**Solar string combiner box: product brief**

**What and for whom**
- A lockable box for an outside wall that combines six solar strings into one protected, switched DC output.
- For installers of small roof and farm arrays, who now wire loose devices on site.

**Goals**
- Strings plug in from outside.
- A short in one string must not be fed by the other five.
- One switch cuts the whole output and clears faults of up to 5 kA from the inverter side.
- Lightning surges go to earth.
- After a string fault or a surge, service is restored without tools once the door is unlocked.
- The door closes with one finger (15 N at most) and swings back at least 170 degrees.

**Targets**
- 3,000 boxes a year.
- At most 370 mm wide, 350 mm high and 140 mm deep, over everything fixed to the box.
- At most 7.5 kg, so that one person can hang it.
- Factory cost of 180 euros or less.
- Strings of 10 A and up to 220 V DC, 60 A together.
- Outdoors at -20 to 50 °C, IP65.
- The housing itself must not burn.
- A tug of 80 N on a string lead does no harm.

**Must fit**
- Standard 4 mm PV plugs on the string leads: female on positive, male on negative.
- Two output cables of 16 mm², 9 mm across, and one earth cable of 16 mm², 7 mm across.
- Four wall screws of 5 mm.

**Who makes it**
- We are a sheet-metal and panel-building firm with cutting, forming, pressing, welding, machining, coating and wiring under one roof.
- Moulders, foundries, die casters, extruders, rubber and spring makers, turned-part shops and electrical wholesalers supply the rest.

## Design

**What a shorted string does**

1. **A fuse for each string.** Five healthy strings push 5 × 10 = 50 A into a shorted one. Each string therefore gets a 15 A link, 10 × 38 mm, in a carrier that swings out by hand. The output gets a two-pole breaker of 63 A and 6 kA, and a surge protector with two plug-in cartridges. All are bought, certified rail devices.

2. **Only the positive fuses sit in the box.** Six holders, the surge protector, the breaker and four end clamps make a row of 10 × 18 + 4 × 9.5 = 218 mm. Six more holders would make it 326 mm. With the 20 mm shoulders and 25 mm wall flanges on both sides, the box would be 416 mm wide, against 370. The price is that a fault on a negative lead meets no fuse in the box: with a second fault to earth, the other five could push 50 A through it and start a fire. Six in-line 15 A PV fuses are therefore packed with each box, and the installer plugs one between each negative lead and the box. Their plugs open only with a release key, since one pulled under load draws an arc. The key is packed too, with a stick-on hook for the inside of the door.

**Fitting it into 370 × 350 × 140**

3. **One rail.** A second one adds at least a 78 mm holder to the height: 317 + 78 = 395 mm, over the limit. It saves no width either, since the entries alone take about 250 mm.

4. **Plugs in two rows of six.** The pitch is 32 mm, which leaves 12 mm between connector bodies for fingers. Twelve in one row would take 11 × 32 + 20 = 372 mm before any gland. Panel connectors with M12 nuts take the cable tug on the wall.

5. **Wall flanges at the sides.** Below the box, one would lie behind two rows of connectors, where a screwdriver hardly reaches. The flanges' keyholes lie outside the sealed box.

6. **Collecting bars above the devices, on the same plate.** The breaker handle already reaches 98 mm from the wall in mid-swing. Bars behind the rail, in their 51 mm covers, would push it to 149 mm.

**A shell that sheds water**

7. **Painted mild steel, 1.2 mm.** The housing must not burn, which rules out plastic. Stainless steel and aluminium cost more per box, and the cost target decides. The shell has about 0.34 m² of sheet, or 3.2 kg. At 2 mm it would gain 2.1 kg and take the box to 8.5 kg.

8. **Laser and press brake.** At 3,000 a year we avoid press tools for four large blanks. Back, entry wall and top wall are one blank; two side walls close it with corner welds.

9. **A raised rim under a pan-shaped door.** Each wall steps in by 19 mm at a shoulder, rises, and turns out in an 8 mm lip. Water that gets past the door's skirt runs round the rim and leaves by three 6 mm holes at the bottom. The lip presses a half-round foam bead, 5 mm high, by 1.75 mm (35%).

10. **Few holes into the dry space.** Plate studs and tie bridges are welded to unpierced sheet. The entries have sealing washers, the hinges rubber pads and the latch screws O-rings.

**Pulling the door onto its seal**

11. **A draw latch outside the seal.** Screws round the door would need a tool. The bead is 978 mm long and touches over about 7 mm. At 25 to 40 kPa it pushes with 170 to 270 N; the hinges take half, so the latch holds 85 to 135 N.

12. **Over centre.** The hood hooks over a keeper on the door, and the lever draws it in by 5.6 mm. Shut, the pull passes 2.1 mm inside the lever's pivot, so the seal itself holds the lever down. A keyed cam locks it.

13. **A stop for people who lean on the door.** After 0.7 mm the keeper's heel lands on the latch base. About 1.5 mm of the hood's lip is still behind the hook, so a locked hood cannot be flipped off.

14. **Zinc die casting** for base, lever, hood and keeper. These are hollow shapes with 2 to 3 mm walls, which would be slow to mill by the thousand.

15. **Hinges outside the left wall.** The door swings 194 degrees, until the leaves meet just short of the building's wall.

**Live metal next to an earthed plate**

16. **Brass bars, 10 × 18 × 84 mm, nine ways each:** six strings, two links, one spare. The weakest section is 10 × 18 − 7 × 10 − 5 × 6 = 80 mm², so 60 A gives 0.75 A/mm². Each bar sits 20 mm above the plate on a laminate seat, inside a moulded cover with holes for the screwdriver. We ask for 8 mm of clearance and 14 mm of creepage.

17. **A galvanised plate carries the devices and bars.** It is 230 × 224 × 2 mm and drops through the 240 × 239 mm opening with its short links wired. The earth bar is screwed to its bare zinc. Separate leads bond the body and the door.

18. **Heat leaves through the walls.** We estimate 25 W of loss. Over the 0.22 m² that is clear of the building's wall, at 5 W/m²K, this gives a rise of 23 K, without vents or sun. That is 73 °C inside on a 50 °C day, which each device's data sheet must be shown to allow.

**How each family is made**

- Shell, flanges and door: laser, press brake, weld, powder coat; earth studs masked.
- Mounting plate: laser, then clinch nuts.
- Tie bridges, 12,000 a year: progressive die.
- Bars: sawn, drilled, tapped. Covers: injection-moulded, with one slide for the wire ways. Seats: sawn laminate.
- Earth bar: laser-cut brass, folded, nickel-plated. Hinge pads: die-cut rubber.
- Latch: die-cast, drilled, painted; its spring is coiled from wire.
- Seal: foamed as an endless bead in a mould, then glued in.
- Bought: rail devices, rail, connectors, in-line fuses with their key and hook, glands, hinges, lock, rivets and fasteners.

**Order of assembly**

1. Weld studs, bridges, walls and flanges; coat.
2. Fit the body's hinge leaves. Rivet the latch on the bench and screw it on from inside.
3. Bolt the bonding leads to their studs; fit glands and connectors with their leads.
4. On the bench, build up the plate: earth bar, rail, devices with their fuse links, then the bars with their short leads.
5. Lower the plate onto its four studs. Connect the earth leads, then the string leads.
6. Fit seal, hinge leaves and keeper to the door; pin it with the latch open, then bolt on its bond.
7. Test polarity, bonding and insulation. Pack the in-line fuses, their key and its hook with the box.

**Check against the brief**

The model still has the 63 A breaker, and it leaves out what is packed loose: the in-line fuses, their release key and its hook.

- Size: met, 330 × 317 × 126 mm with connectors. The in-line fuses hang below that, in the string leads.
- Mass: met, about 6.4 kg with wire, against 7.5 kg.
- 220 V a string: met; the lowest device rating is 500 V. 10 A a string: within the 15 A links, but to be tested in the hot box.
- **60 A together at 50 °C: missed.** The breaker's 63 A holds at 30 °C. We estimate about 50 A on the hottest days. Before release, the breaker must become an 80 A one, which by the same ratio holds 80 × 50/63 = 63 A, only 5% to spare and nothing for the sun, so a sunshade must be worked out as well, and both tested in the hot box under sun lamps. The breaker must still clear 5 kA, and if its poles are 27 mm wide instead of 18, the two inner end clamps must go: 218 + 2 × 9 − 2 × 9.5 = 217 mm. The surge protector then moves 9 mm toward the fuses, and the earth bar below it moves too, so the links and the leads round that bar have to be laid anew.
- One switch: met by the two-pole breaker. 5 kA faults: not shown. It is rated at 6 kA, but a fault from the inverter side runs against the normal current, so the 80 A one must be ordered as non-polarised; its rating is still to be checked.
- Surges to earth: met by a 20 kA protector on short leads.
- Shorted string: met by the links on positive lines and, once the installer has plugged them in, by the in-line fuses on the negative.
- Service without tools: met for links and cartridges; missed for the in-line fuses, whose release key hangs inside the door. The buyer has yet to say whether to allow the key or a box 416 mm wide.
- Door swing: met, 194 degrees against 170. Finger force: estimated at 7 to 11 N against 15 N, to be tested.
- IP65, the cold end and the 80 N tug: to be tested. The seal's stiffness is an assumption.
- Housing that does not burn: met by the steel shell; connectors, glands and seal are polymer.
- Plugs: met, the box is male on positive and female on negative. Cables: met, 9 mm in glands for 6 to 12 mm, 7 mm in one for 4 to 8 mm. Wall screws: met, 5 mm in 5.5 mm slots.
- Cost: not costed; a priced parts list must first show 180 euros or less. Mild steel and no press tools for the large sheets serve it; the in-line fuses and the larger breaker add to it.
- Weak spots: at the door, only a shrunk sleeve relieves the bonding lead, so a tie bridge must be added there. Taking the plate out means unclamping twelve string leads, the site cables and the body bond. A negative lead also fits the box without its in-line fuse, and only the installer's care prevents that. To close this gap, the six must ship already latched to the box. They then count in its height and take it past 350 mm, so the buyer must allow that or the box 416 mm wide.



design.py (build123d, millimetres) builds the pieces and their assembly, and ends with product, the parts list, where each made piece names the folder of its shop programs. Its other words: bodies: what moves as one, the first standing still; joins: how the copies of a body hold; joints: a tree, each at 0 in the pose drawn; after: joints that move first; holds_by: the pair that keeps a setting, or hand, or load; stops: copies that meet at the end of a range; springs: their two ends; order: each copy with the way it comes from, and how far; show: about six seconds of the product at work; stands: false if it is held, hung or bolted down; mounted: what a wall, door or bench holds; set: formed after fitting; bends: pressed aside as the other moves; yearly: how many are made in a year; spec: the ratings, loads, sizes and flows of such a product; turn: leaves its place by turning; tools: tool points with their payload; harnesses: wires and cables with their ends, holds and runs, cut to length. Part 1 of 2:

FILE: design.py
"""Six-string PV combiner box, lying on its back with the entry wall toward -y."""
from math import asin, atan, degrees, radians, tan

from build123d import *


# Enclosure
SPAN, W, D, H = 330, 280, 279, 126
T = 1.2  # sheet and inside bend radius
SEAM = 0.05  # edges meet corner to corner so far apart; the dressed bead is left out
SHOULDER_Z, SHOULDER_W, LIP = 97, 20, 8
DOOR_H, RELIEF = 26, 2.5
GASKET_T, GASKET_INSET, GASKET_R, SQUEEZE = 5, 16, 7, 0.35  # half-round bead, clear of the lip's cut edge; polyurethane foam, 25 to 40 kPa at 25%
RIM_Z = H - T - GASKET_T * (1 - SQUEEZE)
DRAIN_D, DRAINS = 6, [(x, 111) for x in (-130, 0, 130)]
FLANGE_W, FLANGE_H, FLANGE_R = (SPAN - W) / 2, 12, 10
KEYHOLE_Y, KEYHOLE_D, KEYHOLE_SLOT, KEYHOLE_RISE = (-102, 98), 10, 5.5, 8  # for 5 mm wall screws, head of ISO 7045 M5
# Inner face of a wall, round shoulder, rim and lip: (inset, height, radius of the bend there)
WALL_LINE = [(T, SHOULDER_Z - T, T), (SHOULDER_W, SHOULDER_Z - T, 2 * T), (SHOULDER_W, RIM_Z, 2 * T), (SHOULDER_W - LIP, RIM_Z, 0)]

# Entries
STRINGS = 6
INPUT_X = [-112 + 32 * i for i in range(STRINGS)]
PLUS_Z, MINUS_Z = 64, 31
INPUT_THREAD, INPUT_TAIL, INPUT_D = 12, 15, 18.8
ENTRY_WASHER, ENTRY_SEAT = 1, 0.8  # rubber washers, free and squeezed
PLUG_SHOULDER, PLUG_RING, O_RING, GLAND_TAIL = 12, 14.5, (4.25, 0.75), 9
OUTPUT_THREAD, OUTPUTS = 20, [(89, 68), (89, 28)]
EARTH_THREAD, EARTH_ENTRY = 16, (118, 48)
ENTRY_PLAY = 0.5  # gland holes M20 and M16, PV panel holes M12; the coat leaves 0.3
ENTRY_HOLES = [(x, z, d + ENTRY_PLAY) for x, z, d in [
    *[(x, z, INPUT_THREAD) for z in (PLUS_Z, MINUS_Z) for x in INPUT_X],
    *[(x, z, OUTPUT_THREAD) for x, z in OUTPUTS], (*EARTH_ENTRY, EARTH_THREAD)]]

# Hinges
HINGE_Y, HINGE_L, HINGE_R, HINGE_PIN, LEAF_W, LEAF_T, LEAF_R = (-90, 90), 55, 4, 5, 20, 1.5, 3
DOOR_OPEN = 180 + 2 * degrees(atan((HINGE_R - LEAF_T) / LEAF_W))  # the leaves meet just short of the wall, which takes a push on the door
SEAL_T, SEAL_SEAT, HINGE_SEAL_W = 1, 0.8, 16  # rubber on the weather side of the hinges' holes, free and squeezed
HINGE_X, HINGE_Z = -W / 2 - SEAL_SEAT - HINGE_R, (SHOULDER_Z + H - DOOR_H) / 2
HINGE_STUD_Y, HINGE_STUD_Z, HINGE_STUD_D, HINGE_STUD_L, HINGE_HOLE, HINGE_WASHER_T = (-20, 20), 12, 5, 10, 5.5, 1

# Latch: x out from the wall, z up from the hood's pin
LATCH_Z, LATCH_W, NECK_W, NECK_DRAFT, LATCH_FACE, CROWN_R, TAB_END = 82.5, 32, 27.6, 6, 19.5, 120, -31
CAST_WALL, CAST_R, DRAFT, CORE_DRAFT, SHUT_OFF = 2, 0.7, 1, 2, 3
PIN_D, PIN_HOLE, PIN_HEAD, LEVER_PIN_L = 3, 3.1, 4.2, 25.8
HOOD_PIN, LEVER_PIN = (6, 0), (8.7, 11)  # closed, the hood's pull passes 2.1 inside the lever's pin
HOOK, HOOK_R = (8, 38), 1.5
HOOD_TOP, HOOD_EDGE, HOOD_R, HOOD_LIP, LIP_RAMP = 41.5, 13.5, 5.4, 2.3, 30
HOOD_SIDE = [(0.6, 0), (10.4, -3.1), (22, 13.5), (22, 43), (7.8, 43), (3, 39), (2, 26)]
GRIP_SIDE = [(0.4, -6.5), (0.4, -25), (16.5, -25.9), (16.5, -32), (20, -32), (20, -15.8)]
NECK_SIDE = [(13, 17.1), (6.4, 15.6), (4.2, 13.9), (2.4, 9.5), (2.4, -17), (20, -17), (20, 10.3), (15.5, 11.4), (15.3, 15)]
BASE_W, BASE_T, BASE_ENDS, EAR_R, EARS_W, EARS_GAP = 26, 3, (-25, 16.5), 3.8, 21.2, 15.2
LATCH_SCREW_D, LATCH_HOLE, LATCH_SCREW_Y = 3, 3.4, (-7, 7)
BOSS_Z, BOSS_D, BOSS_H, BOSS_THREAD, BOSS_BORE = -5.5, 6, 10.4, 7.6, (2.5, 8.5)  # blind, for screws from inside
LATCH_RING, RECESS_D, RECESS_H = (2.5, 1), 7.7, 1.6  # O-rings 3 x 2 between the base and the wall
BOSSES = [Pos(0, y, BOSS_Z) * Rot(Y=90) for y in LATCH_SCREW_Y]
BASE_REBATE = [(CAST_WALL, -26), (4, -26), (4, 13), (CAST_WALL, 12.2)]  # for the lever's cheeks; the land above it stops them
CAM_R, CAM_W, CAM_T, LOCK_L, LOCK_THREAD_L = 8.4, 6, 1.6, 12, 9
LEVER_FLOOR, LEVER_STEP = 17.2, 13.3
LEVER_POCKETS = [  # in grip and neck, and over the base and its catch
    ([(0, -23.3), (LEVER_FLOOR, -22.7), (LEVER_FLOOR, -16.7), (0, -8.5)], LATCH_W - 2 * CAST_WALL, CORE_DRAFT),
    ([(0, -20), (LEVER_FLOOR, -20), (LEVER_FLOOR, 8.8), (LEVER_STEP, 9.6), (LEVER_STEP, 20), (0, 20)],
     NECK_W - 2 * CAST_WALL, NECK_DRAFT),
    ([(0, -28), (BASE_T, -28), (BASE_T, -20), (2.4, -16), (2.4, 0), (0, 0)], BASE_W + 0.6, CORE_DRAFT),
    ([(0, -28), (10.6, -28), (10.6, -22), (0, -22)], 10, CORE_DRAFT)]
KEEPER_W, KEEPER_H, KEEPER_T, KEEPER_Z = 21, 12, 2.5, 27
HEEL_GAP = 0.7  # the door sinks so far until the keeper's heel lands on the base, its hook still behind the hood's lip
DOOR_STOP = -degrees(atan(HEEL_GAP / (W / 2 - HINGE_X)))
LOCK_Z, LOCK_SEAT, LOCK_THREAD, LOCK_FLATS = -12, 20, 12, 10.6  # thread and flats
LEVER_OPEN, HOOD_OPEN = 85, 81
SPRING_WIRE, SPRING_R, SPRING_PITCH, SPRING_FREE = 0.8, 2.2, 1, LEVER_OPEN + 40
SPRING_START, SPRING_SWEEP, SPRING_LEGS = 30, 12 * 360 + 120, (12.5, 6.9)

# Mounting plate and rail
STUD_D, STUD_L, STUD_FLANGE, FLANGE_NUT_H, SPACER_H = 6, 16, 2, 6, 6  # weld studs
PLATE_W, PLATE_D, PLATE_T, PLATE_SLOT = 230, 224, 2, (13, 7)
PLATE_STUDS = [(x, y) for y in (-101, 101) for x in (-102, 102)]
PLATE_Z = T + STUD_FLANGE + SPACER_H
DECK = PLATE_Z + PLATE_T
DOOR_STUD, PILOT_HOLE = (-90, -90), 8
WALL_STUD, BODY_STUD = (15, 80), (-64, -122)  # earth studs: (y, z) on the hinge wall for the door, (x, y) on the back for the body
CLINCH = {4: (5.4, 7.9), 5: (6.4, 8.7)}  # hole and body of the clinch nuts under plate and earth bar
RAIL_W, RAIL_H, RAIL_T, RAIL_TROUGH, RAIL_R = 35, 7.5, 1, 27, 0.8  # DIN rail, IEC 60715
RAIL_L, RAIL_Y, RAIL_SLOT, RAIL_PITCH, RAIL_SCREW_X = 225, -16, (15, 5.3), 25, (-75, 75)
RAIL_TOP = DECK + RAIL_H

# Devices: z up from the rail's lips
POLE, CLAMP_W, NOSE, DEVICE_SHOULDER, MOUTH_Z, MOUTH = 18, 9.5, 45, 44, 17, 7
HOLDER_L, SURGE_L, BREAKER_L, TERMINAL_INSET, DEVICE_SCREW_L, SCREW_SEAT = 78, 90, 80, 7.5, 16, 34
ROW_START = -((STRINGS + 4) * POLE + 4 * CLAMP_W) / 2
CLAMP_X = [ROW_START + (i + 0.5) * CLAMP_W + poles * POLE for i, poles in enumerate((0, STRINGS, STRINGS + 2, STRINGS + 4))]
HOLDER_X = [ROW_START + CLAMP_W + (i + 0.5) * POLE for i in range(STRINGS)]
SURGE_X, BREAKER_X = (CLAMP_X[1] + CLAMP_X[2]) / 2, (CLAMP_X[2] + CLAMP_X[3]) / 2
TWO_POLES = (-POLE / 2, POLE / 2)
HOLDER_TERMINALS = [(0, 1), (0, -1)]  # x, and 1 at the upper end or -1 at the lower
SURGE_TERMINALS = [(TWO_POLES[0], 1), (TWO_POLES[1], 1), (TWO_POLES[1], -1)]
BREAKER_TERMINALS = [(x, end) for end in (1, -1) for x in TWO_POLES]
CARRIER_PIVOT, CARRIER_OPEN, FUSE_TILT, FUSE_SEAT = (-18, 26), 45, 25, 4.5  # opened, the link's cap stands out of the holder
HANDLE_PIVOT, HANDLE_THROW, CARTRIDGE_Z, CARTRIDGE_BARB = (-11, 62), 70, 20, 18

# Collecting bars and earth bar
BAR_L, BAR_W, BAR_H, BAR_Y, BAR_X = 84, 10, 18, 82, (-56.5, 56.5)
WAY_X = [9 * (i - (STRINGS + 2) / 2) for i in range(STRINGS + 3)]
WAY_D, WAY_Z, WAY_CHAMFER = 7, 8.5, 0.4  # gauge B7 of IEC 60947-1, for flexible 16 mm2
TERMINAL_SCREW_D, TERMINAL_SCREW_L, TERMINAL_HEAD = 5, 12, (8.5, 3.3)  # the screw crushes any wire before its head seats
SUPPORT_L, SUPPORT_W, SUPPORT_H, SUPPORT_SEAT, SUPPORT_WALL = 91, 17, 51, 20, 2.5
DRIVER_HOLE = 6.8  # it passes a screwdriver, but neither the test finger of IEC 61032 nor the screw
FOOT_X, FOOT_L, FOOT_T, GUSSET_H, SLEEVE_D = (-50.2, 50.2), 112, 4, 14, 6  # steel sleeves take the screws' force
SCREW_D, SCREW_HOLE = 4, 4.5
EARTH_L, EARTH_W, EARTH_T, EARTH_RISE, EARTH_BRIDGE = 86, 16, 2, 21, 52  # it rises to the surge protector's terminal
EARTH_AT, EARTH_FOOT_X, EARTH_WAY_X, EARTH_SCREW_D = (SURGE_X + POLE / 2, -96), (-36, 36), (-15, 0, 15), 5
WASHER_T = 0.5  # wave washers, pressed flat

# Wiring
THIN, THICK, FERRULE_L, COLLAR_L = 3.2, 6.2, 12, 8  # ferrules for 4 and 16 mm2, DIN 46228-4
COLLAR_D = {THIN: 7, THICK: 9.6}  # the thin one has a wide collar for double insulation
LUG_T, LUG_L, BOND_BARREL, EARTH_BARREL, BARREL_RISE = 1, 18, 5, 8.5, 0.2  # ring lugs for 4 to 6 and for 16 mm2
SHRINK_LAP, SHRINK_T = 8, 1.1  # the sleeve on the door's lug grips its barrel and the wire
STRING_AMPS, OUTPUT_AMPS = 10, 63
STRING_WIRE, BOND_WIRE, BUNDLE_D = 5.5, 4.2, 16.2  # over the insulation: PV cable, the door's bond, and the six negative cables
BRIDGE_L, BRIDGE_CROWN, BRIDGE_W, BRIDGE_H, BRIDGE_R = 44, 20, 10, 6, 2  # tie bridges under the shoulder
BUNDLE_TIE_Y, BUNDLE_TIE_X, BUNDLE_Z, BOND_TIE_Y = (-50, 70), -15, 35, -35
MERGES = [(-28, -105, 42), (-80, -99, MINUS_Z)]  # where the negative cables 5 and 6, and then 3 and 4, run together
# Free lengths between connectors, merges, ties and collars
PLUS_L, MINUS_L, TRUNK_L, FAN_L = (76, 72, 72, 76, 82, 92), (79, 98, 48, 85), (54.5, 75, 120.5, 147), (53, 64, 73, 100, 109, 117)
BODY_BOND_L, DOOR_BOND_L = 77, (32.5, 195)
# Wires bent on a jig: how far from each collar the first bend lies, and the bends between
JUMPER_BENDS = [(11.5, 11.5)] * 3 + [(3.6, (-37.5, 48, 42.5), 3.6)] + [(11.5, 11.5)] * 2  # the fourth arches over the links
LINK_BENDS = [(8, (-53, 46, 43), (-28, 37, 24), (9, 58, 36), 10),  # under the jumpers, on an inner radius of two diameters
              (11, (-34, 45, 25), (-9, 53, 24), (14, 59, 29), (47, 57, 51), 11)]
MINUS_BENDS = {5: [(INPUT_X[4], -105, MINUS_Z), (-22, -105, 42)], 6: [(INPUT_X[5], -105.5, MINUS_Z), (16, -107, 53), (-18, -105, 42)]}  # over the earth bar
DOOR_LUG_TURN = 35
PIGTAIL = [(-105, -85, 82), (-78, -65, 92), (-88, -42, 108)]

# Holes in the walls and door skirts, as (along, height, diameter), and in the plate
BODY_HINGE_HOLES, DOOR_HINGE_HOLES = ([(y + stud, HINGE_Z + side * HINGE_STUD_Z, HINGE_HOLE) for y in HINGE_Y for stud in HINGE_STUD_Y]
                                      for side in (-1, 1))
LATCH_WALL_HOLES = [(y, LATCH_Z + BOSS_Z, LATCH_HOLE) for y in LATCH_SCREW_Y]
SKIRT_HOLES = {0: [(x, z, DRAIN_D) for x, z in DRAINS], 90: [(y, LATCH_Z + KEEPER_Z, LATCH_HOLE) for y in LATCH_SCREW_Y],
               180: [], 270: DOOR_HINGE_HOLES}
RAIL_SCREWS = [(x, RAIL_Y) for x in RAIL_SCREW_X]
SUPPORT_SCREWS = [(x + foot, BAR_Y) for x in BAR_X for foot in FOOT_X]
EARTH_SCREWS = [(EARTH_AT[0] + foot, EARTH_AT[1]) for foot in EARTH_FOOT_X]
PLATE_NUTS = RAIL_SCREWS + SUPPORT_SCREWS + EARTH_SCREWS

UP = (Align.CENTER, Align.CENTER, Align.MIN)
DOWN = (Align.CENTER, Align.CENTER, Align.MAX)


# ---------- Sheet metal

def folded_wall(length, foot):
    """A wall along x from z = foot up, its outer face on y = 0, mitred at both ends for a corner weld."""
    line = [(T, foot, 0), *WALL_LINE]
    with BuildLine(Plane.YZ.offset(-length / 2)) as section:
        FilletPolyline([p[:2] for p in line], radius=[p[2] for p in line[1:-1]])
    left, right = (Plane((side * (length / 2 - SEAM), 0, 0), z_dir=(-side, -1, 0)) for side in (-1, 1))
    skin = Shell([Face.extrude(edge, (length, 0, 0)).split(left).split(right) for edge in section.edges()])
    return Solid.thicken(skin, -T * skin.faces().sort_by(Axis.Y)[0].normal_at().Y)


def pierce(face, holes):
    for x, z, d in holes:
        with Locations(face.location * Pos(x, z)):
            Cylinder(d / 2, T, align=DOWN, mode=Mode.SUBTRACT)


def make_body():
    with BuildPart() as body:
        with BuildSketch(Plane.YZ):
            with Locations((0, 3 * T)):
                RectangleRounded(D, 6 * T, 2 * T)
                RectangleRounded(D - 2 * T, 4 * T, T, mode=Mode.SUBTRACT)
        extrude(amount=W / 2 - T - SEAM, both=True)
        split(bisect_by=Plane.XY.offset(2 * T), keep=Keep.BOTTOM)
        wall = folded_wall(W, 2 * T)
        with Locations(Pos(0, -D / 2), Pos(0, D / 2) * Rot(Z=180)):
            add(wall)
        pierce(Plane.XZ.offset(D / 2), ENTRY_HOLES)
    return body.part


def side_wall(holes):
    with BuildPart() as wall:
        add(folded_wall(D, 0))
        pierce(Plane.XZ, holes)
    return wall.part


def make_hinge_wall():
    return side_wall(BODY_HINGE_HOLES)


def make_latch_wall():
    return side_wall(LATCH_WALL_HOLES)


def make_door():
    with BuildPart() as door:
        Box(W, D, DOOR_H, align=DOWN)
        fillet(door.edges().group_by(Axis.Z)[-1], 2 * T)
        offset(amount=-T, openings=door.faces().sort_by(Axis.Z)[0])
        with GridLocations(W, D, 2, 2):  # seams and bend reliefs as folded; the welds that fill them are left out
            Box(2 * (T + SEAM), 2 * (T + SEAM), DOOR_H, align=DOWN, mode=Mode.SUBTRACT)
            Box(2 * RELIEF, 2 * RELIEF, 2 * T, align=DOWN, mode=Mode.SUBTRACT)
        for angle, holes in SKIRT_HOLES.items():
            pierce(Plane(Pos(Z=-H) * Rot(Z=angle) * Rot(X=90)).offset((W if angle % 180 else D) / 2), holes)
        with Locations(DOOR_STUD):
            Hole(PILOT_HOLE / 2)
    return door.part


def keyhole():
    with BuildSketch() as hole:
        Circle(KEYHOLE_D / 2)
        with Locations((0, KEYHOLE_RISE / 2)):
            SlotCenterToCenter(KEYHOLE_RISE, KEYHOLE_SLOT, rotation=90)
    return hole.sketch


def make_right_flange():
    hole = keyhole()
    with BuildPart() as flange:
        with BuildSketch(Plane.XZ):
            with BuildLine():
                FilletPolyline((0, FLANGE_H), (0, 0), (FLANGE_W, 0), (FLANGE_W, T), (T, T), (T, FLANGE_H),
                               radius=[0, 2 * T, 0, 0, T, 0], close=True)
            make_face()
        extrude(amount=D / 2 - T, both=True)
        fillet(flange.edges().filter_by(Axis.Z).group_by(Axis.X)[-1], FLANGE_R)
        with BuildSketch():
            with Locations([(FLANGE_W / 2, y) for y in KEYHOLE_Y]):
                add(hole)
        extrude(amount=T, mode=Mode.SUBTRACT)
    return flange.part


def make_left_flange():
    return mirror(make_right_flange(), Plane.YZ)


def make_mounting_plate():
    with BuildPart() as plate:
        with BuildSketch():
            RectangleRounded(PLATE_W, PLATE_D, 3)
            with Locations(PLATE_STUDS):
                SlotOverall(*PLATE_SLOT, mode=Mode.SUBTRACT)
        extrude(amount=PLATE_T)
        with Locations(PLATE_NUTS):
            Hole(CLINCH[SCREW_D][0] / 2)
    return plate.part


def hat(width, crown, height, t, r):
    """A hat section with its crown on y = 0 and its brims up."""
    a, b = width / 2, crown / 2
    with BuildSketch() as section:
        with BuildLine():
            FilletPolyline((0, 0), (b, 0), (b, height - t), (a, height - t), (a, height), (b - t, height), (b - t, t), (0, t),
                           radius=[0, r + t, r, 0, 0, r + t, r, 0], close=True)
        make_face()
        mirror(about=Plane.YZ)
    return section.sketch


def rail_slots():
    with BuildSketch() as slots:
        with GridLocations(RAIL_PITCH, 0, RAIL_L // RAIL_PITCH, 1):
            SlotOverall(*RAIL_SLOT)
    return slots.sketch


def make_din_rail():
    with BuildPart() as rail:
        extrude(Plane.YZ * hat(RAIL_W, RAIL_TROUGH, RAIL_H, RAIL_T, RAIL_R), RAIL_L / 2, both=True)
        extrude(rail_slots(), RAIL_T, mode=Mode.SUBTRACT)
    return rail.part


def make_earth_bar():
    with BuildPart() as bar:
        extrude(Plane.XZ * hat(EARTH_L, EARTH_BRIDGE, EARTH_RISE + EARTH_T, EARTH_T, EARTH_T), EARTH_W / 2, both=True)
        with Locations([(x, 0) for x in EARTH_FOOT_X]):
            Hole(SCREW_HOLE / 2)
        with Locations([(x, 0) for x in EARTH_WAY_X]):
            Hole(CLINCH[EARTH_SCREW_D][0] / 2)
    return bar.part


def make_tie_bridge():
    with BuildPart() as bridge:  # the wires lie along its crown, clear of the cut edges, and the tie passes under it
        extrude(Plane.YZ * hat(BRIDGE_L, BRIDGE_CROWN, BRIDGE_H, T, T), BRIDGE_W / 2, both=True)
        corners = bridge.edges().filter_by(Axis.Z).group_by(Axis.Y)
        fillet(corners[0] + corners[-1], BRIDGE_R)
    return bridge.part


def make_gasket():
    with BuildPart() as gasket:  # foamed in a mould, and glued on from a jig that the door's skirts locate; not foamed in place
        with BuildSketch(mode=Mode.PRIVATE) as path:
            RectangleRounded(W - 2 * GASKET_INSET, D - 2 * GASKET_INSET, GASKET_R)
        with BuildSketch(Plane.XZ):
            with Locations((W / 2 - GASKET_INSET, 0)):
                Circle(GASKET_T)
                Rectangle(2 * GASKET_T, GASKET_T, align=(Align.CENTER, Align.MIN), mode=Mode.INTERSECT)
        sweep(path=path.sketch.wire())
    return gasket.part


def make_hinge_seal():
    with BuildPart() as seal:
        with BuildSketch():
            RectangleRounded(HINGE_SEAL_W, HINGE_L, LEAF_R)
        extrude(amount=SEAL_T)
        with Locations([(0, y) for y in HINGE_STUD_Y]):
            Hole(HINGE_STUD_D / 2)
    return seal.part


# ---------- Collecting bars

def make_collecting_bar():
    with BuildPart() as bar:
        Box(BAR_L, BAR_W, BAR_H, align=UP)
        with Locations([(x, 0, WAY_Z) for x in WAY_X]):
            Cylinder(WAY_D / 2, BAR_W, rotation=(90, 0, 0), mode=Mode.SUBTRACT)
            Cylinder(TERMINAL_SCREW_D / 2, BAR_H, align=UP, mode=Mode.SUBTRACT)
        chamfer(bar.edges().filter_by(GeomType.CIRCLE), WAY_CHAMFER)
    return bar.part


def make_bar_seat():
    with BuildPart() as seat:  # it carries the bar clear of the plate
        Box(BAR_L, BAR_W, SUPPORT_SEAT, align=UP)
    return seat.part


def support_core():
    """The room for seat and bar, and above their ledge the room for the screws' heads."""
    ledge = SUPPORT_SEAT + BAR_H + 0.3
    with BuildPart() as core:
        with BuildSketch():
            Rectangle(BAR_L + 1.8, BAR_W + 1.6)
        extrude(amount=ledge, taper=DRAFT)
        with BuildSketch(Plane.XY.offset(ledge)):
            RectangleRounded(BAR_L - 1, TERMINAL_HEAD[0] + 0.8, 1)
        extrude(amount=SUPPORT_H - SUPPORT_WALL - ledge, taper=DRAFT)
        fillet(core.edges().group_by(Axis.Z)[-1], 0.6)
    return core.part


def make_bar_support():
    with BuildPart() as support:
        with BuildSketch(Plane.XZ):
            Polygon((0, 0), (FOOT_L / 2, 0), (FOOT_L / 2, FOOT_T), (FOOT_L / 2 - 2, FOOT_T), (SUPPORT_L / 2 - 1, GUSSET_H), (0, GUSSET_H), align=None)
            mirror(about=Plane.YZ)
        extrude(amount=SUPPORT_W, both=True)
        with BuildSketch():
            RectangleRounded(FOOT_L, SUPPORT_W, 1.5)
        extrude(amount=GUSSET_H, taper=DRAFT, mode=Mode.INTERSECT)
        with BuildSketch(Plane.XY.offset(GUSSET_H)):
            Rectangle(FOOT_L + 2, SUPPORT_W - 2 * SUPPORT_WALL)
        extrude(amount=FOOT_T - GUSSET_H, taper=DRAFT, mode=Mode.SUBTRACT)
        with BuildSketch():
            Rectangle(SUPPORT_L, SUPPORT_W)
        extrude(amount=SUPPORT_H, taper=DRAFT)
        fillet(support.edges().group_by(Axis.Z)[-1], 1)
        add(support_core(), mode=Mode.SUBTRACT)
        with Locations([(x, 0) for x in FOOT_X]):
            Cone(SLEEVE_D / 2 + 0.05, SLEEVE_D / 2 + 0.1, FOOT_T, align=UP, mode=Mode.SUBTRACT)
        with Locations([(x, 0, SUPPORT_H) for x in WAY_X]):
            Cone(DRIVER_HOLE / 2 - 0.1, DRIVER_HOLE / 2, SUPPORT_WALL, align=DOWN, mode=Mode.SUBTRACT)
        add(support_ways(SUPPORT_W), mode=Mode.SUBTRACT)
    return support.part


def support_ways(reach):
    """The wire ways through both walls, wider toward the links."""
    with BuildPart() as ways:
        with Locations([Pos(x, SUPPORT_W / 2, SUPPORT_SEAT + WAY_Z) * Rot(X=90) for x in WAY_X]):
            Cone(WAY_D / 2, WAY_D / 2 + reach * tan(radians(0.6)), reach, align=UP)
    return ways.part


# ---------- Draw latch

def drafted(side, width, draft=DRAFT):
    """A block with the side outline (x, z), so wide at x = 0, whose flanks close in along x."""
    reach = LATCH_FACE + 5
    with BuildPart() as block:
        with BuildSketch(Plane.XZ):
            add(side) if isinstance(side, Sketch) else Polygon(*side, align=None)
        extrude(amount=width, both=True)
        with BuildSketch():
            tip = width / 2 - reach * tan(radians(draft))
            Polygon((0, -width / 2), (reach, -tip), (reach, tip), (0, width / 2), align=None)
        extrude(amount=2 * HOOD_TOP, both=True, mode=Mode.INTERSECT)
    return block.part


def riveted_pin(d, length, head=PIN_HEAD):
    """A pin along y whose ends are spread into countersinks."""
    with BuildPart() as pin:
        Cylinder(d / 2, length, rotation=(90, 0, 0))
        with Locations([Rot(X=angle) * Pos(Z=length / 2) for angle in (-90, 90)]):
            Cone(d / 2, head / 2, (head - d) / 2, align=DOWN)
    return pin.part


def make_rivet(length):
    """A countersunk rivet whose hollow tail is flared."""
    with BuildPart() as rivet:
        add(riveted_pin(PIN_D, length))
        with Locations(Rot(X=-90) * Pos(Z=length / 2)):
            CounterSinkHole(PIN_D / 3, PIN_HEAD / 2 - 0.4, PIN_D, 90)
    return rivet.part


def pin_hole(at, sunk_for=0):
    """A hole through both cheeks; sunk_for: the length of the pin that is riveted into it."""
    with Locations((at[0], 0, at[1])):
        Cylinder(PIN_HOLE / 2, 2 * LATCH_W, rotation=(90, 0, 0), mode=Mode.SUBTRACT)
    if sunk_for:
        add(Pos(at[0], 0, at[1]) * riveted_pin(PIN_HOLE, sunk_for + 1, PIN_HEAD + 1), mode=Mode.SUBTRACT)


def catch_window():
    return drafted([(0, -21.4), (8.1, -21.1), (8.1, -18.7), (0, -18.1)], 10, CORE_DRAFT)


def boss_cores():
    """At each screw, the recess for its seal and a cored lead for the drill."""
    with BuildPart() as cores:
        with Locations(BOSSES):
            Cone(RECESS_D / 2, RECESS_D / 2 - 0.1, RECESS_H, align=UP)
            Cone(1.15, 0.9, 6.5, align=UP)
    return cores.part


def make_latch_base(drilled=True):
    x, z = LEVER_PIN
    with BuildSketch() as ear:
        Polygon((1, z - EAR_R - 2), (x + EAR_R, z - EAR_R + 0.5), (x + EAR_R, z + EAR_R - 0.1), (1, z + EAR_R + 0.3), align=None)
        fillet(ear.vertices().group_by(Axis.X)[-1], EAR_R - 0.4)
    with BuildPart() as base:
        add(drafted(ear.sketch, EARS_W, CORE_DRAFT))
        add(drafted([(0, 0), (15, 0), (15, 20), (0, 20)], EARS_GAP, -CORE_DRAFT), mode=Mode.SUBTRACT)
        with BuildSketch(Plane.YZ):
            with Locations((0, sum(BASE_ENDS) / 2)):
                RectangleRounded(BASE_W, BASE_ENDS[1] - BASE_ENDS[0], 1)
        extrude(amount=BASE_T, taper=CORE_DRAFT)
        add(drafted(BASE_REBATE, LATCH_W) - drafted(BASE_REBATE, EARS_W, CORE_DRAFT), mode=Mode.SUBTRACT)
        add(drafted([(1, -23.4), (10.1, -23.1), (10.1, -18.9), (1, -18.6)], 9, CORE_DRAFT))  # catch for the lock's cam
        add(catch_window(), mode=Mode.SUBTRACT)
        with Locations(BOSSES):
            Cone(BOSS_D / 2 + 0.2, BOSS_D / 2, BOSS_H, align=UP)
        add(boss_cores(), mode=Mode.SUBTRACT)
        if drilled:
            pin_hole(LEVER_PIN)
            with Locations(BOSSES):
                Cylinder(BOSS_BORE[0] / 2, BOSS_BORE[1], align=UP, mode=Mode.SUBTRACT)
                Cylinder(LATCH_SCREW_D / 2, BOSS_THREAD, align=UP, mode=Mode.SUBTRACT)
    return base.part


def lever_outside():
    with BuildPart() as lever:
        add(drafted(GRIP_SIDE, LATCH_W))
        add(drafted(NECK_SIDE, NECK_W, NECK_DRAFT))
        with Locations(Pos(0, 0, TAB_END + CROWN_R) * Rot(Y=90) * Rot(Z=180)):  # the finger tab ends in an arc
            Cone(CROWN_R + 1, CROWN_R, LOCK_SEAT, align=UP, mode=Mode.INTERSECT)
        with Locations((LATCH_FACE - CROWN_R, 0)):
            Cylinder(CROWN_R, 2 * HOOD_TOP, rotation=(0, 0, 180), mode=Mode.INTERSECT)
        fillet(lever.faces().filter_by(GeomType.CYLINDER).edges(), CAST_R)
        with Locations(Pos(LOCK_SEAT, 0, LOCK_Z) * Rot(Y=90)):
            Cone(9.9, 9.3, CAST_WALL, align=DOWN)
    return lever.part


def make_latch_lever(drilled=True):
    with BuildPart() as lever:
        add(lever_outside())
        for pocket in LEVER_POCKETS:
            add(drafted(*pocket), mode=Mode.SUBTRACT)
        fillet(lever.faces().filter_by(Axis.X).sort_by(SortBy.AREA)[-1].edges(), CAST_R)
        with BuildSketch(Plane.YZ.offset(LOCK_SEAT)):  # the flats keep the lock from turning
            with Locations((0, LOCK_Z)):
                Circle(LOCK_THREAD / 2 + 0.25)
                Rectangle(LOCK_FLATS + 0.5, 2 * LOCK_THREAD, mode=Mode.INTERSECT)
        extrude(amount=LEVER_FLOOR - LOCK_SEAT, taper=SHUT_OFF, mode=Mode.SUBTRACT)
        if drilled:
            pin_hole(LEVER_PIN, LEVER_PIN_L)
            pin_hole(HOOD_PIN)
    return lever.part


def hood_form(inset, domed=True):
    """The hood's tapering plan under its domed face, so far inside the skin."""
    a = LATCH_W / 2 - inset
    with BuildPart() as form:
        with BuildSketch(Plane.YZ):
            with BuildLine():
                flank = Line((a + 0.1, -7), (a - 0.2, 10))
                bow = TangentArc(flank @ 1, (a - 4, HOOD_TOP - 0.7), tangent=flank % 1)
                mirror(about=Plane.YZ)
                ThreePointArc(bow @ 1, (0, HOOD_TOP), (4 - a, HOOD_TOP - 0.7))
                Line(flank @ 0, (-a - 0.1, -7))
            make_face()
        extrude(amount=LATCH_FACE + 5, dir=(1, 0, 0))
        if domed:
            with Locations((LATCH_FACE - CROWN_R, 0, 5)):
                Sphere(CROWN_R - inset, rotation=(0, 0, 180), mode=Mode.INTERSECT)
    return form.part


def hood_ridges(hood):
    return hood.faces().filter_by(GeomType.SPHERE).edges().filter_by_position(Axis.Z, HOOD_EDGE, H)


def hood_side():
    with BuildSketch() as side:
        with BuildLine():
            Polyline(*HOOD_SIDE[1:], HOOD_SIDE[0])
            ThreePointArc(HOOD_SIDE[0], (HOOD_PIN[0], -HOOD_R), HOOD_SIDE[1])
        make_face()
    return side.sketch


def hood_outside():
    with BuildPart() as hood:
        extrude(Plane.XZ * hood_side(), LATCH_W, both=True)
        add(hood_form(0), mode=Mode.INTERSECT)
        fillet(hood_ridges(hood), CAST_R)
    return hood.part


def make_latch_hood(drilled=True):
    root, roof = HOOK[0] - HOOK_R * tan(radians(LIP_RAMP / 2)), HOOK[1] + HOOK_R + 0.03
    tip = root - HOOD_LIP / tan(radians(LIP_RAMP))
    with BuildPart() as room:
        with BuildSketch(Plane.XZ):  # with the lever open, the lip's ramp rides off the keeper's hook at a finger's pull
            Polygon((0, -7), (25, -7), (25, roof), (root, roof), (tip, roof - HOOD_LIP), (0, roof - HOOD_LIP), align=None)
        extrude(amount=LATCH_W, both=True)
        add(hood_form(CAST_WALL), mode=Mode.INTERSECT)
        fillet(hood_ridges(room), CAST_R)
        add(split(hood_form(CAST_WALL, domed=False), Plane.XY.offset(HOOD_EDGE), Keep.BOTTOM, mode=Mode.PRIVATE))
    with BuildPart() as hood:
        add(hood_outside())
        add(room.part, mode=Mode.SUBTRACT)
        if drilled:
            pin_hole(HOOD_PIN, LATCH_W)
    return hood.part


def keeper_pocket():
    return drafted([(0, KEEPER_Z - 3.5), (7.3, KEEPER_Z - 2.2), (7.3, KEEPER_Z + 3.6), (0, KEEPER_Z + 4)], 4.2, CORE_DRAFT)


def make_keeper():
    (x, z), low, high, heel = HOOK, KEEPER_Z - KEEPER_H / 2, KEEPER_Z + KEEPER_H / 2, BASE_ENDS[1] + HEEL_GAP
    with BuildSketch() as hook:
        with BuildLine():
            Polyline((x - HOOK_R, z), (x - HOOK_R, high + 0.5), (0, high), (0, heel), (KEEPER_T, heel + 0.1),
                     (x + HOOK_R, low + 2), (x + HOOK_R, z))
            ThreePointArc((x + HOOK_R, z), (x, z + HOOK_R), (x - HOOK_R, z))
        make_face()
    with BuildPart() as keeper:
        with BuildSketch(Plane.YZ):
            with Locations((0, KEEPER_Z)):
                RectangleRounded(KEEPER_W, KEEPER_H, 2.5)
        extrude(amount=KEEPER_T, taper=CORE_DRAFT)
        add(drafted(hook.sketch, 8.2))
        add(keeper_pocket(), mode=Mode.SUBTRACT)
        with Locations([Pos(0, y, KEEPER_Z) * Rot(Y=90) for y in LATCH_SCREW_Y]):
            Cone(LATCH_HOLE / 2, LATCH_HOLE / 2 + 0.15, KEEPER_T, align=UP, mode=Mode.SUBTRACT)
    return keeper.part


def spring_path():
    height = SPRING_PITCH * SPRING_SWEEP / 360
    with BuildLine():
        coil = Helix(SPRING_PITCH, height, SPRING_R, center=(0, 0, -height / 2))
        first = Line(coil @ 0 - (0, SPRING_LEGS[0]), coil @ 0)
        last = Line(coil @ 1, coil @ 1 + Vector(0, SPRING_LEGS[1]).rotate(Axis.Z, SPRING_SWEEP))
    return first, coil, last


def make_lever_spring():
    path = Wire([line.edge() for line in spring_path()])
    with BuildPart() as spring:
        with BuildSketch(Plane(path @ 0, z_dir=path % 0)):
            Circle(SPRING_WIRE / 2)
        sweep(path=path)
    return spring.part


# ---------- Bought: lock and hinges

def make_lock_barrel():
    with BuildPart() as barrel:
        Cylinder(LOCK_THREAD / 2, LOCK_THREAD_L, align=DOWN)
        Cylinder(5, LOCK_L, align=DOWN)
        Box(2 * LOCK_THREAD, LOCK_FLATS, 30, mode=Mode.INTERSECT)
        Cone(8.2, 7.4, 1, align=UP)
        Hole(4.05)
    return barrel.part


def make_lock_plug():
    with BuildPart() as plug:
        Box(4.5, 4.5, LOCK_L + 2, align=DOWN)
        with Locations((0, 0, 1)):
            Cylinder(4, LOCK_L + 3 - CAM_T, align=DOWN)
            Box(1.4, 6.4, 10, align=DOWN, mode=Mode.SUBTRACT)
    return plug.part


def make_lock_cam():
    with BuildPart() as cam:
        with BuildSketch():
            Circle(CAM_R)
            Rectangle(2 * CAM_R, CAM_W, align=(Align.MIN, Align.CENTER), mode=Mode.INTERSECT)
            Circle(5)
            Rectangle(4.5, 4.5, mode=Mode.SUBTRACT)
        extrude(amount=CAM_T)
        Cylinder(3.5, 2, align=DOWN)  # the head of its screw
    return cam.part


def make_hinge_leaf(knuckles):
    """A leaf that hangs down from its axis along y; knuckles: which of the five are its own."""
    with BuildPart() as leaf:
        with BuildSketch(Plane.XZ):
            Circle(HINGE_R)
            with Locations((HINGE_R, 0)):
                Rectangle(LEAF_T, LEAF_W, align=Align.MAX)
            Circle(HINGE_PIN / 2 + (0 if 0 in knuckles else 0.05), mode=Mode.SUBTRACT)
        extrude(amount=HINGE_L / 2, both=True)
        fillet(leaf.edges().filter_by(Axis.X).group_by(Axis.Z)[0], LEAF_R)
        with Locations([(0, k * HINGE_L / 5) for k in range(-2, 3) if k not in knuckles]):
            Box(3 * HINGE_R, HINGE_L / 5 + 0.1, 2 * HINGE_R + 0.6, mode=Mode.SUBTRACT)
        with Locations([Pos(HINGE_R, y, -HINGE_STUD_Z) * Rot(Y=90) for y in HINGE_STUD_Y]):
            Cylinder(HINGE_STUD_D / 2, HINGE_STUD_L, align=UP)
    return leaf.part


def make_hinge_pin():
    with BuildPart() as pin:
        Cylinder(HINGE_PIN / 2, HINGE_L, align=UP)
        chamfer(pin.edges().sort_by(Axis.Z)[-1], 1.2)
        Cylinder(HINGE_R - 0.5, 1.2, align=DOWN)
        with Locations((0, 0, 1)):  # the knurl, as a plain band
            Cylinder(HINGE_PIN / 2 + 0.04, 8, align=UP)
    return pin.part


# ---------- Bought: entries, z out of the wall

def input_body(length):
    with BuildPart() as body:
        with BuildSketch():
            Circle(INPUT_D / 2 - 0.2)
            Rectangle(INPUT_D, 9, mode=Mode.INTERSECT)
            Circle(6)
        extrude(amount=length)
        with BuildSketch(Plane.XZ):
            Polygon((0, -INPUT_TAIL), (INPUT_THREAD / 2, -INPUT_TAIL), (INPUT_THREAD / 2, 0), (INPUT_D / 2, 0), (INPUT_D / 2, 2),
                    (6.8, 7), (6.8, 9.5), (0, 9.5), align=None)
        revolve()
        with Locations((0, 0, -INPUT_TAIL)):
            Cylinder(3, 8, align=UP, mode=Mode.SUBTRACT)
    return body.part


def make_positive_input():
    """PV male: mouth 9.7 x 5, bore 8.1 x 23, pin 4."""
    length = 37
    with BuildPart() as socket:
        add(input_body(length))
        with BuildSketch(Plane.XY.offset(length)):
            Circle(INPUT_D / 2 + 0.4)
            Rectangle(2 * INPUT_D, 12.4, mode=Mode.INTERSECT)
        extrude(amount=-8)
        with BuildSketch(Plane.XZ):  # release gaps and cored slots
            for x, z, w, h in ((8.3, 27, 4, 4), (7, 19, 1.4, 8), (7, 11, 1.4, 5)):
                with Locations((x, z), (-x, z)):
                    Rectangle(w, h)
        extrude(amount=INPUT_D, both=True, mode=Mode.SUBTRACT)
        with Locations((0, 0, length)):
            Cylinder(9.7 / 2, 5, align=DOWN, mode=Mode.SUBTRACT)
            Cylinder(8.1 / 2, 23, align=DOWN, mode=Mode.SUBTRACT)
            with GridLocations(14.8, 0, 2, 1):
                Box(1.8, 6, 8, align=DOWN, mode=Mode.SUBTRACT)
        Cylinder(2, length - 13.5, align=UP)
    return socket.part


def make_negative_input():
    """PV female: barrel 8 x 22.5, step 9.2 x 4.5 with the O-ring, two latch arms."""
    with BuildPart() as plug:
        add(input_body(PLUG_SHOULDER))
        with Locations((0, 0, PLUG_SHOULDER)):
            Cylinder(4, 22.5, align=UP)
            Cylinder(9.2 / 2, 4.5, align=UP)
            Cylinder(2.1, 22.5, align=UP, mode=Mode.SUBTRACT)
        with Locations((0, 0, PLUG_RING)):
            Torus(*O_RING, mode=Mode.SUBTRACT)
        with BuildSketch(Plane.XZ):
            with Locations((0, PLUG_SHOULDER)):
                Polygon((7, 0), (8.1, 0), (8.1, 8.2), (9, 8.2), (7.8, 11.8), (7, 11.8), align=None)
            mirror(about=Plane.YZ)
        extrude(amount=2.7, both=True)
        with Locations((7.3, 0, 9), (-7.3, 0, 9)):
            Box(1.4, INPUT_D, 3, mode=Mode.SUBTRACT)
    return plug.part


def make_gland(thread, flats, length):
    """Gland M x 1.5: thread, hexagon, domed cap, and the claws round the seal."""
    with BuildPart() as gland:
        Cylinder(flats / 2 - 0.5, length, align=UP)
        fillet(gland.edges().sort_by(Axis.Z)[-1], flats / 6)
        add(make_nut(thread / 2, flats, 5))
        add(Pos(Z=5.5) * make_nut(thread / 2, flats, length - 12))
        with PolarLocations(flats / 2, 6, 30), GridLocations(0, flats / 12, 1, 5), Locations((0, 0, 5.5)):  # grip ribs
            Box(0.4, 0.8, length, align=UP, mode=Mode.SUBTRACT)
        Cylinder(thread / 2, GLAND_TAIL, align=DOWN)
        Hole(flats / 5)  # the slack seal passes the site's cables of 16 mm2
        with Locations((0, 0, length)):
            Cylinder(flats * 0.28, 1, align=DOWN, mode=Mode.SUBTRACT)
            with PolarLocations(flats * 0.24, 16):
                Box(flats / 16, 0.5, 2.5, align=DOWN, mode=Mode.SUBTRACT)
    return gland.part


# ---------- Bought: rail devices

def rail_device(width, side):
    """A case with the side outline (y, z) on a DIN foot: recess 35.3, a fixed hook above, a sprung catch below."""
    a = RAIL_W / 2 + 0.15
    with BuildPart() as case:
        with BuildSketch(Plane.YZ):
            Polygon(*side, align=None)
            Polygon((-a, 0), (-a, -1.2), (1.5 - a, -1.2), (1.5 - a, -1.8), (-a - 0.5, -5), (a - 2, -5), (a - 2, -1.2), (a, -1.2), (a, 0),
                    align=None, mode=Mode.SUBTRACT)
        extrude(amount=width / 2, both=True)
    return case.part


def module(poles, length, nose_z, terminals):
    """A modular case with screw terminals."""
    a, n = length / 2, NOSE / 2
    with BuildPart() as case:
        add(rail_device(poles * POLE, [(-a, -5), (n, -5), (a, -1), (a, DEVICE_SHOULDER), (n, DEVICE_SHOULDER), (n, nose_z), (-n, nose_z),
                                       (-n, DEVICE_SHOULDER), (-a, DEVICE_SHOULDER)]))
        chamfer(case.faces().filter_by(Axis.X).edges().filter_by_position(Axis.Z, 5, 99), 0.4)
        with Locations([(x, end * a, MOUTH_Z) for x, end in terminals]):
            Box(MOUTH, 2 * FERRULE_L, MOUTH, align=UP, mode=Mode.SUBTRACT)
        with Locations([(x, end * (a - TERMINAL_INSET), DEVICE_SHOULDER) for x, end in terminals]):
            CounterBoreHole(SCREW_D / 2, 4.3, DEVICE_SHOULDER - SCREW_SEAT, DEVICE_SHOULDER - MOUTH_Z - 1)
        with Locations((0, -a, -5)):  # tab of the rail catch
            Box(9, 6, 3, align=UP)
    return case.part


def make_fuse_holder():
    with BuildPart() as holder:
        add(module(1, HOLDER_L, 60, HOLDER_TERMINALS))
        with BuildSketch(Plane.YZ):
            with Locations(CARRIER_PIVOT):
                Circle(43.2)
                Polygon((-4.5, 0), (2.8, -6), (45, 13.7), (45, 35), (-4.5, 35), align=None, mode=Mode.INTERSECT)
                Circle(7)
        extrude(amount=7.2, both=True, mode=Mode.SUBTRACT)
    return holder.part


FUSE_PLACE = Rot(X=FUSE_TILT - 90) * Pos(Z=FUSE_SEAT)


def make_fuse_carrier():
    with BuildPart() as carrier:
        with BuildSketch(Plane.YZ):
            Circle(6.9)
            Polygon((2.7, -5.9), (32.2, 7.8), (26.7, 19.6), (24.5, 24), (24.5, 36), (21.5, 36), (20.5, 34), (-4, 34), (-4, 31), (17, 22),
                    (-2.7, 5.9), align=None)
        extrude(amount=7.1, both=True)
        with Locations(FUSE_PLACE):
            Cylinder(5.2, 45, align=UP, mode=Mode.SUBTRACT)
    return carrier.part


def make_fuse_link():
    """Fuse 10x38: caps 10.3 across."""
    with BuildPart() as link:
        Cylinder(4.9, 38, align=UP)
        with Locations((0, 0, 5), (0, 0, 33)):
            Cylinder(10.3 / 2, 10)
    return link.part

def make_surge_base():
    with BuildPart() as base:
        add(module(2, SURGE_L, CARTRIDGE_Z, SURGE_TERMINALS))
        with Locations([(x, 0, CARTRIDGE_Z + CARTRIDGE_BARB) for x in TWO_POLES]):
            Box(4.4, NOSE + 1.4, 2.2, mode=Mode.SUBTRACT)
    return base.part


def make_surge_cartridge():
    with BuildPart() as cartridge:
        Box(POLE - 0.2, NOSE - 0.1, 43, align=UP)
        chamfer(cartridge.edges().group_by(Axis.Z)[-1], 0.6)
        with Locations((0, 0, CARTRIDGE_BARB)):
            Box(4, NOSE + 1, 2)
        chamfer(cartridge.edges(Select.LAST).filter_by(Axis.X).filter_by(lambda e: abs(e.center().Y) > NOSE / 2), 0.5)
        with Locations((0, 3, 43)):  # status window
            Box(9, 5.5, 1.6, mode=Mode.SUBTRACT)
    return cartridge.part


def make_breaker():
    with BuildPart() as breaker:
        add(module(2, BREAKER_L, 65, BREAKER_TERMINALS))
        with Locations([(x, *HANDLE_PIVOT) for x in TWO_POLES]):
            Cylinder(8.1, 12.2, rotation=(0, 90, 0), mode=Mode.SUBTRACT)
    return breaker.part


def make_breaker_handle():
    with BuildPart() as handle:
        with Locations([(x, 0) for x in TWO_POLES]):
            Cylinder(8, 12, rotation=(0, 90, 0))
            Box(12, 5, 14, align=UP)
        with BuildSketch(Plane.YZ):
            with Locations((0, 14.5)):
                RectangleRounded(6.5, 6, 1.5)
        extrude(amount=16, both=True)
    return handle.part


def make_end_clamp():
    with BuildPart() as clamp:
        add(rail_device(CLAMP_W, [(-25, -5), (22, -5), (22, 28), (-17, 28), (-17, 18), (-21, 16), (-21, 8), (-25, 6)]))
        with Locations([(x, y, z) for x in (-CLAMP_W / 2, CLAMP_W / 2) for y in (-8.5, 4.5) for z in (8, 20)]):
            Box(7, 11.5, 10.5, mode=Mode.SUBTRACT)
        with Locations((0, 16.5, 23)):
            Cylinder(3.4, 5, align=UP, mode=Mode.SUBTRACT)
        add(Pos(0, 16.5, 23) * make_screw(3, 8))
    return clamp.part


# ---------- Bought: fasteners and wire ends

def make_screw(d, length, cheese_head=None):
    head, height = cheese_head or {3: (5.6, 2.4), 4: (8, 3.1), 5: (9.5, 3.7)}[d]
    with BuildPart() as screw:
        Cylinder(head / 2, height, align=UP)
        fillet(screw.edges().sort_by(Axis.Z)[-1], height / 2)
        Cylinder(d / 2, length, align=DOWN)
        with Locations((0, 0, height)):
            for angle in (0, 90):
                Box(d, d / 4, height, rotation=(0, 0, angle), mode=Mode.SUBTRACT)
    return screw.part


def make_nut(d, flats, height, flange=0, over_insert=0):
    with BuildPart() as nut:
        Cylinder(flats * 0.58, height, align=UP)
        chamfer(nut.edges().filter_by(GeomType.CIRCLE), flats * 0.06)
        with BuildSketch():
            RegularPolygon(flats / 2, 6, major_radius=False)
        extrude(amount=height, mode=Mode.INTERSECT)
        if flange:
            Cylinder(flange / 2, 1.2, align=UP)
        if over_insert:
            Cylinder(flats * 0.45, over_insert, align=UP)
        Hole(d / 2)
    return nut.part


def make_clinch_nut(d):
    shank, body = CLINCH[d]
    with BuildPart() as nut:
        Cylinder(body / 2, 2, align=UP)
        Cylinder(shank / 2, 0.9, align=DOWN)
        Hole(d / 2)
    return nut.part


def make_ring(bore, outside, height):
    with BuildPart() as ring:
        Cylinder(outside / 2, height, align=UP)
        Hole(bore / 2)
    return ring.part


def make_weld_stud(pilot=False):
    """Stud M6 on a flange, which has a ring projection for the weld and gives a lug a bare face."""
    with BuildPart() as stud:
        Cylinder(STUD_D / 2, STUD_L, align=UP)
        Cylinder(8, STUD_FLANGE, align=DOWN)
        if pilot:
            Cylinder(PILOT_HOLE / 2 - 0.1, STUD_FLANGE + T, align=DOWN)
    return stud.part


def make_ferrule(d):
    with BuildPart() as ferrule:
        Cylinder(d / 2, FERRULE_L, align=DOWN)
        Cylinder(COLLAR_D[d] / 2, COLLAR_L, align=UP)
    return ferrule.part


def barrel_end(barrel=BOND_BARREL):
    return Pos(0, LUG_L, barrel / 2 + BARREL_RISE) * Rot(X=-90)


def make_lug(hole, barrel):
    with BuildPart() as lug:
        with BuildSketch():
            Circle(5.5)
            Rectangle(4, LUG_L - 4, align=(Align.CENTER, Align.MIN))
            Circle(hole / 2, mode=Mode.SUBTRACT)
        extrude(amount=LUG_T)
        with Locations(barrel_end(barrel)):
            Cylinder(barrel / 2, 9, align=DOWN)
    return lug.part


def make_lug_sleeve(lug):
    with BuildPart() as sleeve:
        with Locations(barrel_end()):
            Cylinder(BOND_BARREL / 2 + SHRINK_T, SHRINK_LAP, align=DOWN)
            Cylinder(BOND_WIRE / 2 + SHRINK_T, SHRINK_LAP, align=UP)
            Hole(BOND_WIRE / 2)
        add(lug, mode=Mode.SUBTRACT)
    return sleeve.part


# ---------- Places

def outside_entry(x, z, out=ENTRY_SEAT):
    return Pos(x, -D / 2 - out, z) * Rot(X=90)


def inside_entry(x, z):
    return Pos(x, T - D / 2, z) * Rot(X=-90)


def on_latch(x, y, z, way=1):
    return Pos(W / 2 + x, y, LATCH_Z + z) * Rot(Y=90 * way)


def on_rail(x, y=0, z=0):
    return Pos(x, RAIL_Y + y, RAIL_TOP + z)


def in_device(x, length, end, d):
    return on_rail(x, end * length / 2, MOUTH_Z + d / 2) * Rot(X=-90 * end)


def in_bar(bar, way, end, d):
    return Pos(BAR_X[bar] + WAY_X[way], BAR_Y + end * SUPPORT_W / 2, WAY_FLOOR + d / 2) * Rot(X=-90 * end)


LATCH = Pos(W / 2, 0, LATCH_Z)
SPRING_PLACE = LATCH * Pos(LEVER_PIN[0], 0, LEVER_PIN[1]) * Rot(X=90) * Rot(Z=SPRING_START)
HINGE_FIXINGS = [Pos(T - W / 2, y, z) * Rot(Y=90) for y, z, _ in BODY_HINGE_HOLES + DOOR_HINGE_HOLES]
PLATE_FIXINGS = [Pos(*at, DECK + t) for screws, t in ((RAIL_SCREWS, RAIL_T), (SUPPORT_SCREWS, FOOT_T), (EARTH_SCREWS, EARTH_T)) for at in screws]
WAY_FLOOR, BAR_TOP = DECK + SUPPORT_SEAT + WAY_Z - WAY_D / 2, DECK + SUPPORT_SEAT + BAR_H
LINK_WAYS, SPARE_WAY = ((3, 5), (3, 8)), 4  # on the positive and the negative bar: to the surge protector, to the breaker
STRING_WAYS = [[way for way in range(len(WAY_X)) if way not in (*links, SPARE_WAY)] for links in LINK_WAYS]
HOLDER_IN, HOLDER_OUT = ([in_device(x, HOLDER_L, end, THIN) for x in HOLDER_X] for end in (-1, 1))
PLUS_WAYS, MINUS_WAYS = ([in_bar(bar, way, end, THIN) for way in STRING_WAYS[bar]] for bar, end in ((0, -1), (1, 1)))
PLUS_LINKS, MINUS_LINKS = ([*[in_bar(bar, way, -1, THICK) for way in LINK_WAYS[bar]], in_device(SURGE_X + pole, SURGE_L, 1, THICK),
                            in_device(BREAKER_X + pole, BREAKER_L, 1, THICK)] for bar, pole in enumerate(TWO_POLES))
SURGE_EARTH = in_device(EARTH_AT[0], SURGE_L, -1, THICK)
EARTH_TOP = Pos(*EARTH_AT, DECK + EARTH_RISE + EARTH_T)
EARTH_WAYS = [EARTH_TOP * Pos(x, 0, 0 if x > 0 else LUG_T) for x in EARTH_WAY_X]  # for the body, the surge protector, the site's earth
BAR_BOND = EARTH_TOP * Pos(EARTH_WAY_X[0], 0) * Rot(Z=90)
HINGE_SIDE, TOP_SIDE = Pos(T - W / 2, 0) * Rot(Y=90), Pos(0, D / 2 - T) * Rot(Z=-90) * Rot(Y=90)
WALL_BOND = Pos(STUD_FLANGE, *WALL_STUD) * HINGE_SIDE * Rot(Z=180)
BODY_BOND = Pos(*BODY_STUD, T + STUD_FLANGE) * Rot(Z=-90)
DOOR_BOND = Pos(*DOOR_STUD, H - T - STUD_FLANGE) * Rot(Z=DOOR_LUG_TURN) * Rot(Y=180)
BRIDGES = [foot * Pos(Z=BRIDGE_H) for foot in (*[Pos(0, y, BUNDLE_Z) * HINGE_SIDE for y in BUNDLE_TIE_Y],
                                               Pos(BUNDLE_TIE_X, 0, BUNDLE_Z) * TOP_SIDE, Pos(0, BOND_TIE_Y, WALL_STUD[1]) * HINGE_SIDE)]
DEVICES = [*[(x, HOLDER_L, HOLDER_TERMINALS, THIN) for x in HOLDER_X], (SURGE_X, SURGE_L, SURGE_TERMINALS, THICK),
           (BREAKER_X, BREAKER_L, BREAKER_TERMINALS[:2], THICK),
           (BREAKER_X, BREAKER_L, BREAKER_TERMINALS[2:], SCREW_SEAT - DEVICE_SCREW_L - MOUTH_Z)]  # outputs: wired on site
INPUTS = [(x, z) for z in (MINUS_Z, PLUS_Z) for x in INPUT_X]

if __name__ == "__main__":
    bar, seat, support, clamp = make_collecting_bar(), make_bar_seat(), make_bar_support(), make_end_clamp()
    holder, carrier, link, cartridge = make_fuse_holder(), make_fuse_carrier(), make_fuse_link(), make_surge_cartridge()
    socket, plug, o_ring = make_positive_input(), make_negative_input(), Torus(*O_RING)
    input_washer, input_nut = make_ring(INPUT_THREAD, 20.5, ENTRY_WASHER), make_nut(INPUT_THREAD, 17, 8)
    output_gland, output_locknut = make_gland(OUTPUT_THREAD, 24, 24), make_nut(OUTPUT_THREAD, 26, 6)
    output_washer, bridge = make_ring(OUTPUT_THREAD, 24, ENTRY_WASHER), make_tie_bridge()
    body_leaf, door_leaf, hinge_pin = make_hinge_leaf((-2, 0, 2)), make_hinge_leaf((-1, 1)), make_hinge_pin()
    stud, flange_nut, spacer = make_weld_stud(), make_nut(STUD_D, 10, FLANGE_NUT_H, 14), make_ring(6.4, 12, SPACER_H)
    hinge_nut, latch_nut = make_nut(5, 8, 4.7, over_insert=6.2), make_nut(3, 5.5, 2.4, over_insert=4)
    latch_screw, keeper_screw = make_screw(LATCH_SCREW_D, 8), make_screw(LATCH_SCREW_D, 10)
    terminal_screw = make_screw(TERMINAL_SCREW_D, TERMINAL_SCREW_L, TERMINAL_HEAD)
    plate_screw, plate_washer, plate_nut = make_screw(SCREW_D, 10), make_ring(4.3, 9, WASHER_T), make_clinch_nut(SCREW_D)
    earth_screw, earth_washer = make_screw(EARTH_SCREW_D, 8), make_ring(5.3, 10, WASHER_T)
    earth_nut, bond_lug, sleeve = make_clinch_nut(EARTH_SCREW_D), make_lug(6.4, BOND_BARREL), make_ring(SCREW_HOLE, SLEEVE_D, FOOT_T)
    hinge_seal, hinge_washer, latch_seal = make_hinge_seal(), make_ring(5.3, 10, HINGE_WASHER_T), Torus(*LATCH_RING)
    thin, thick, device_screw = make_ferrule(THIN), make_ferrule(THICK), make_screw(SCREW_D, DEVICE_SCREW_L)
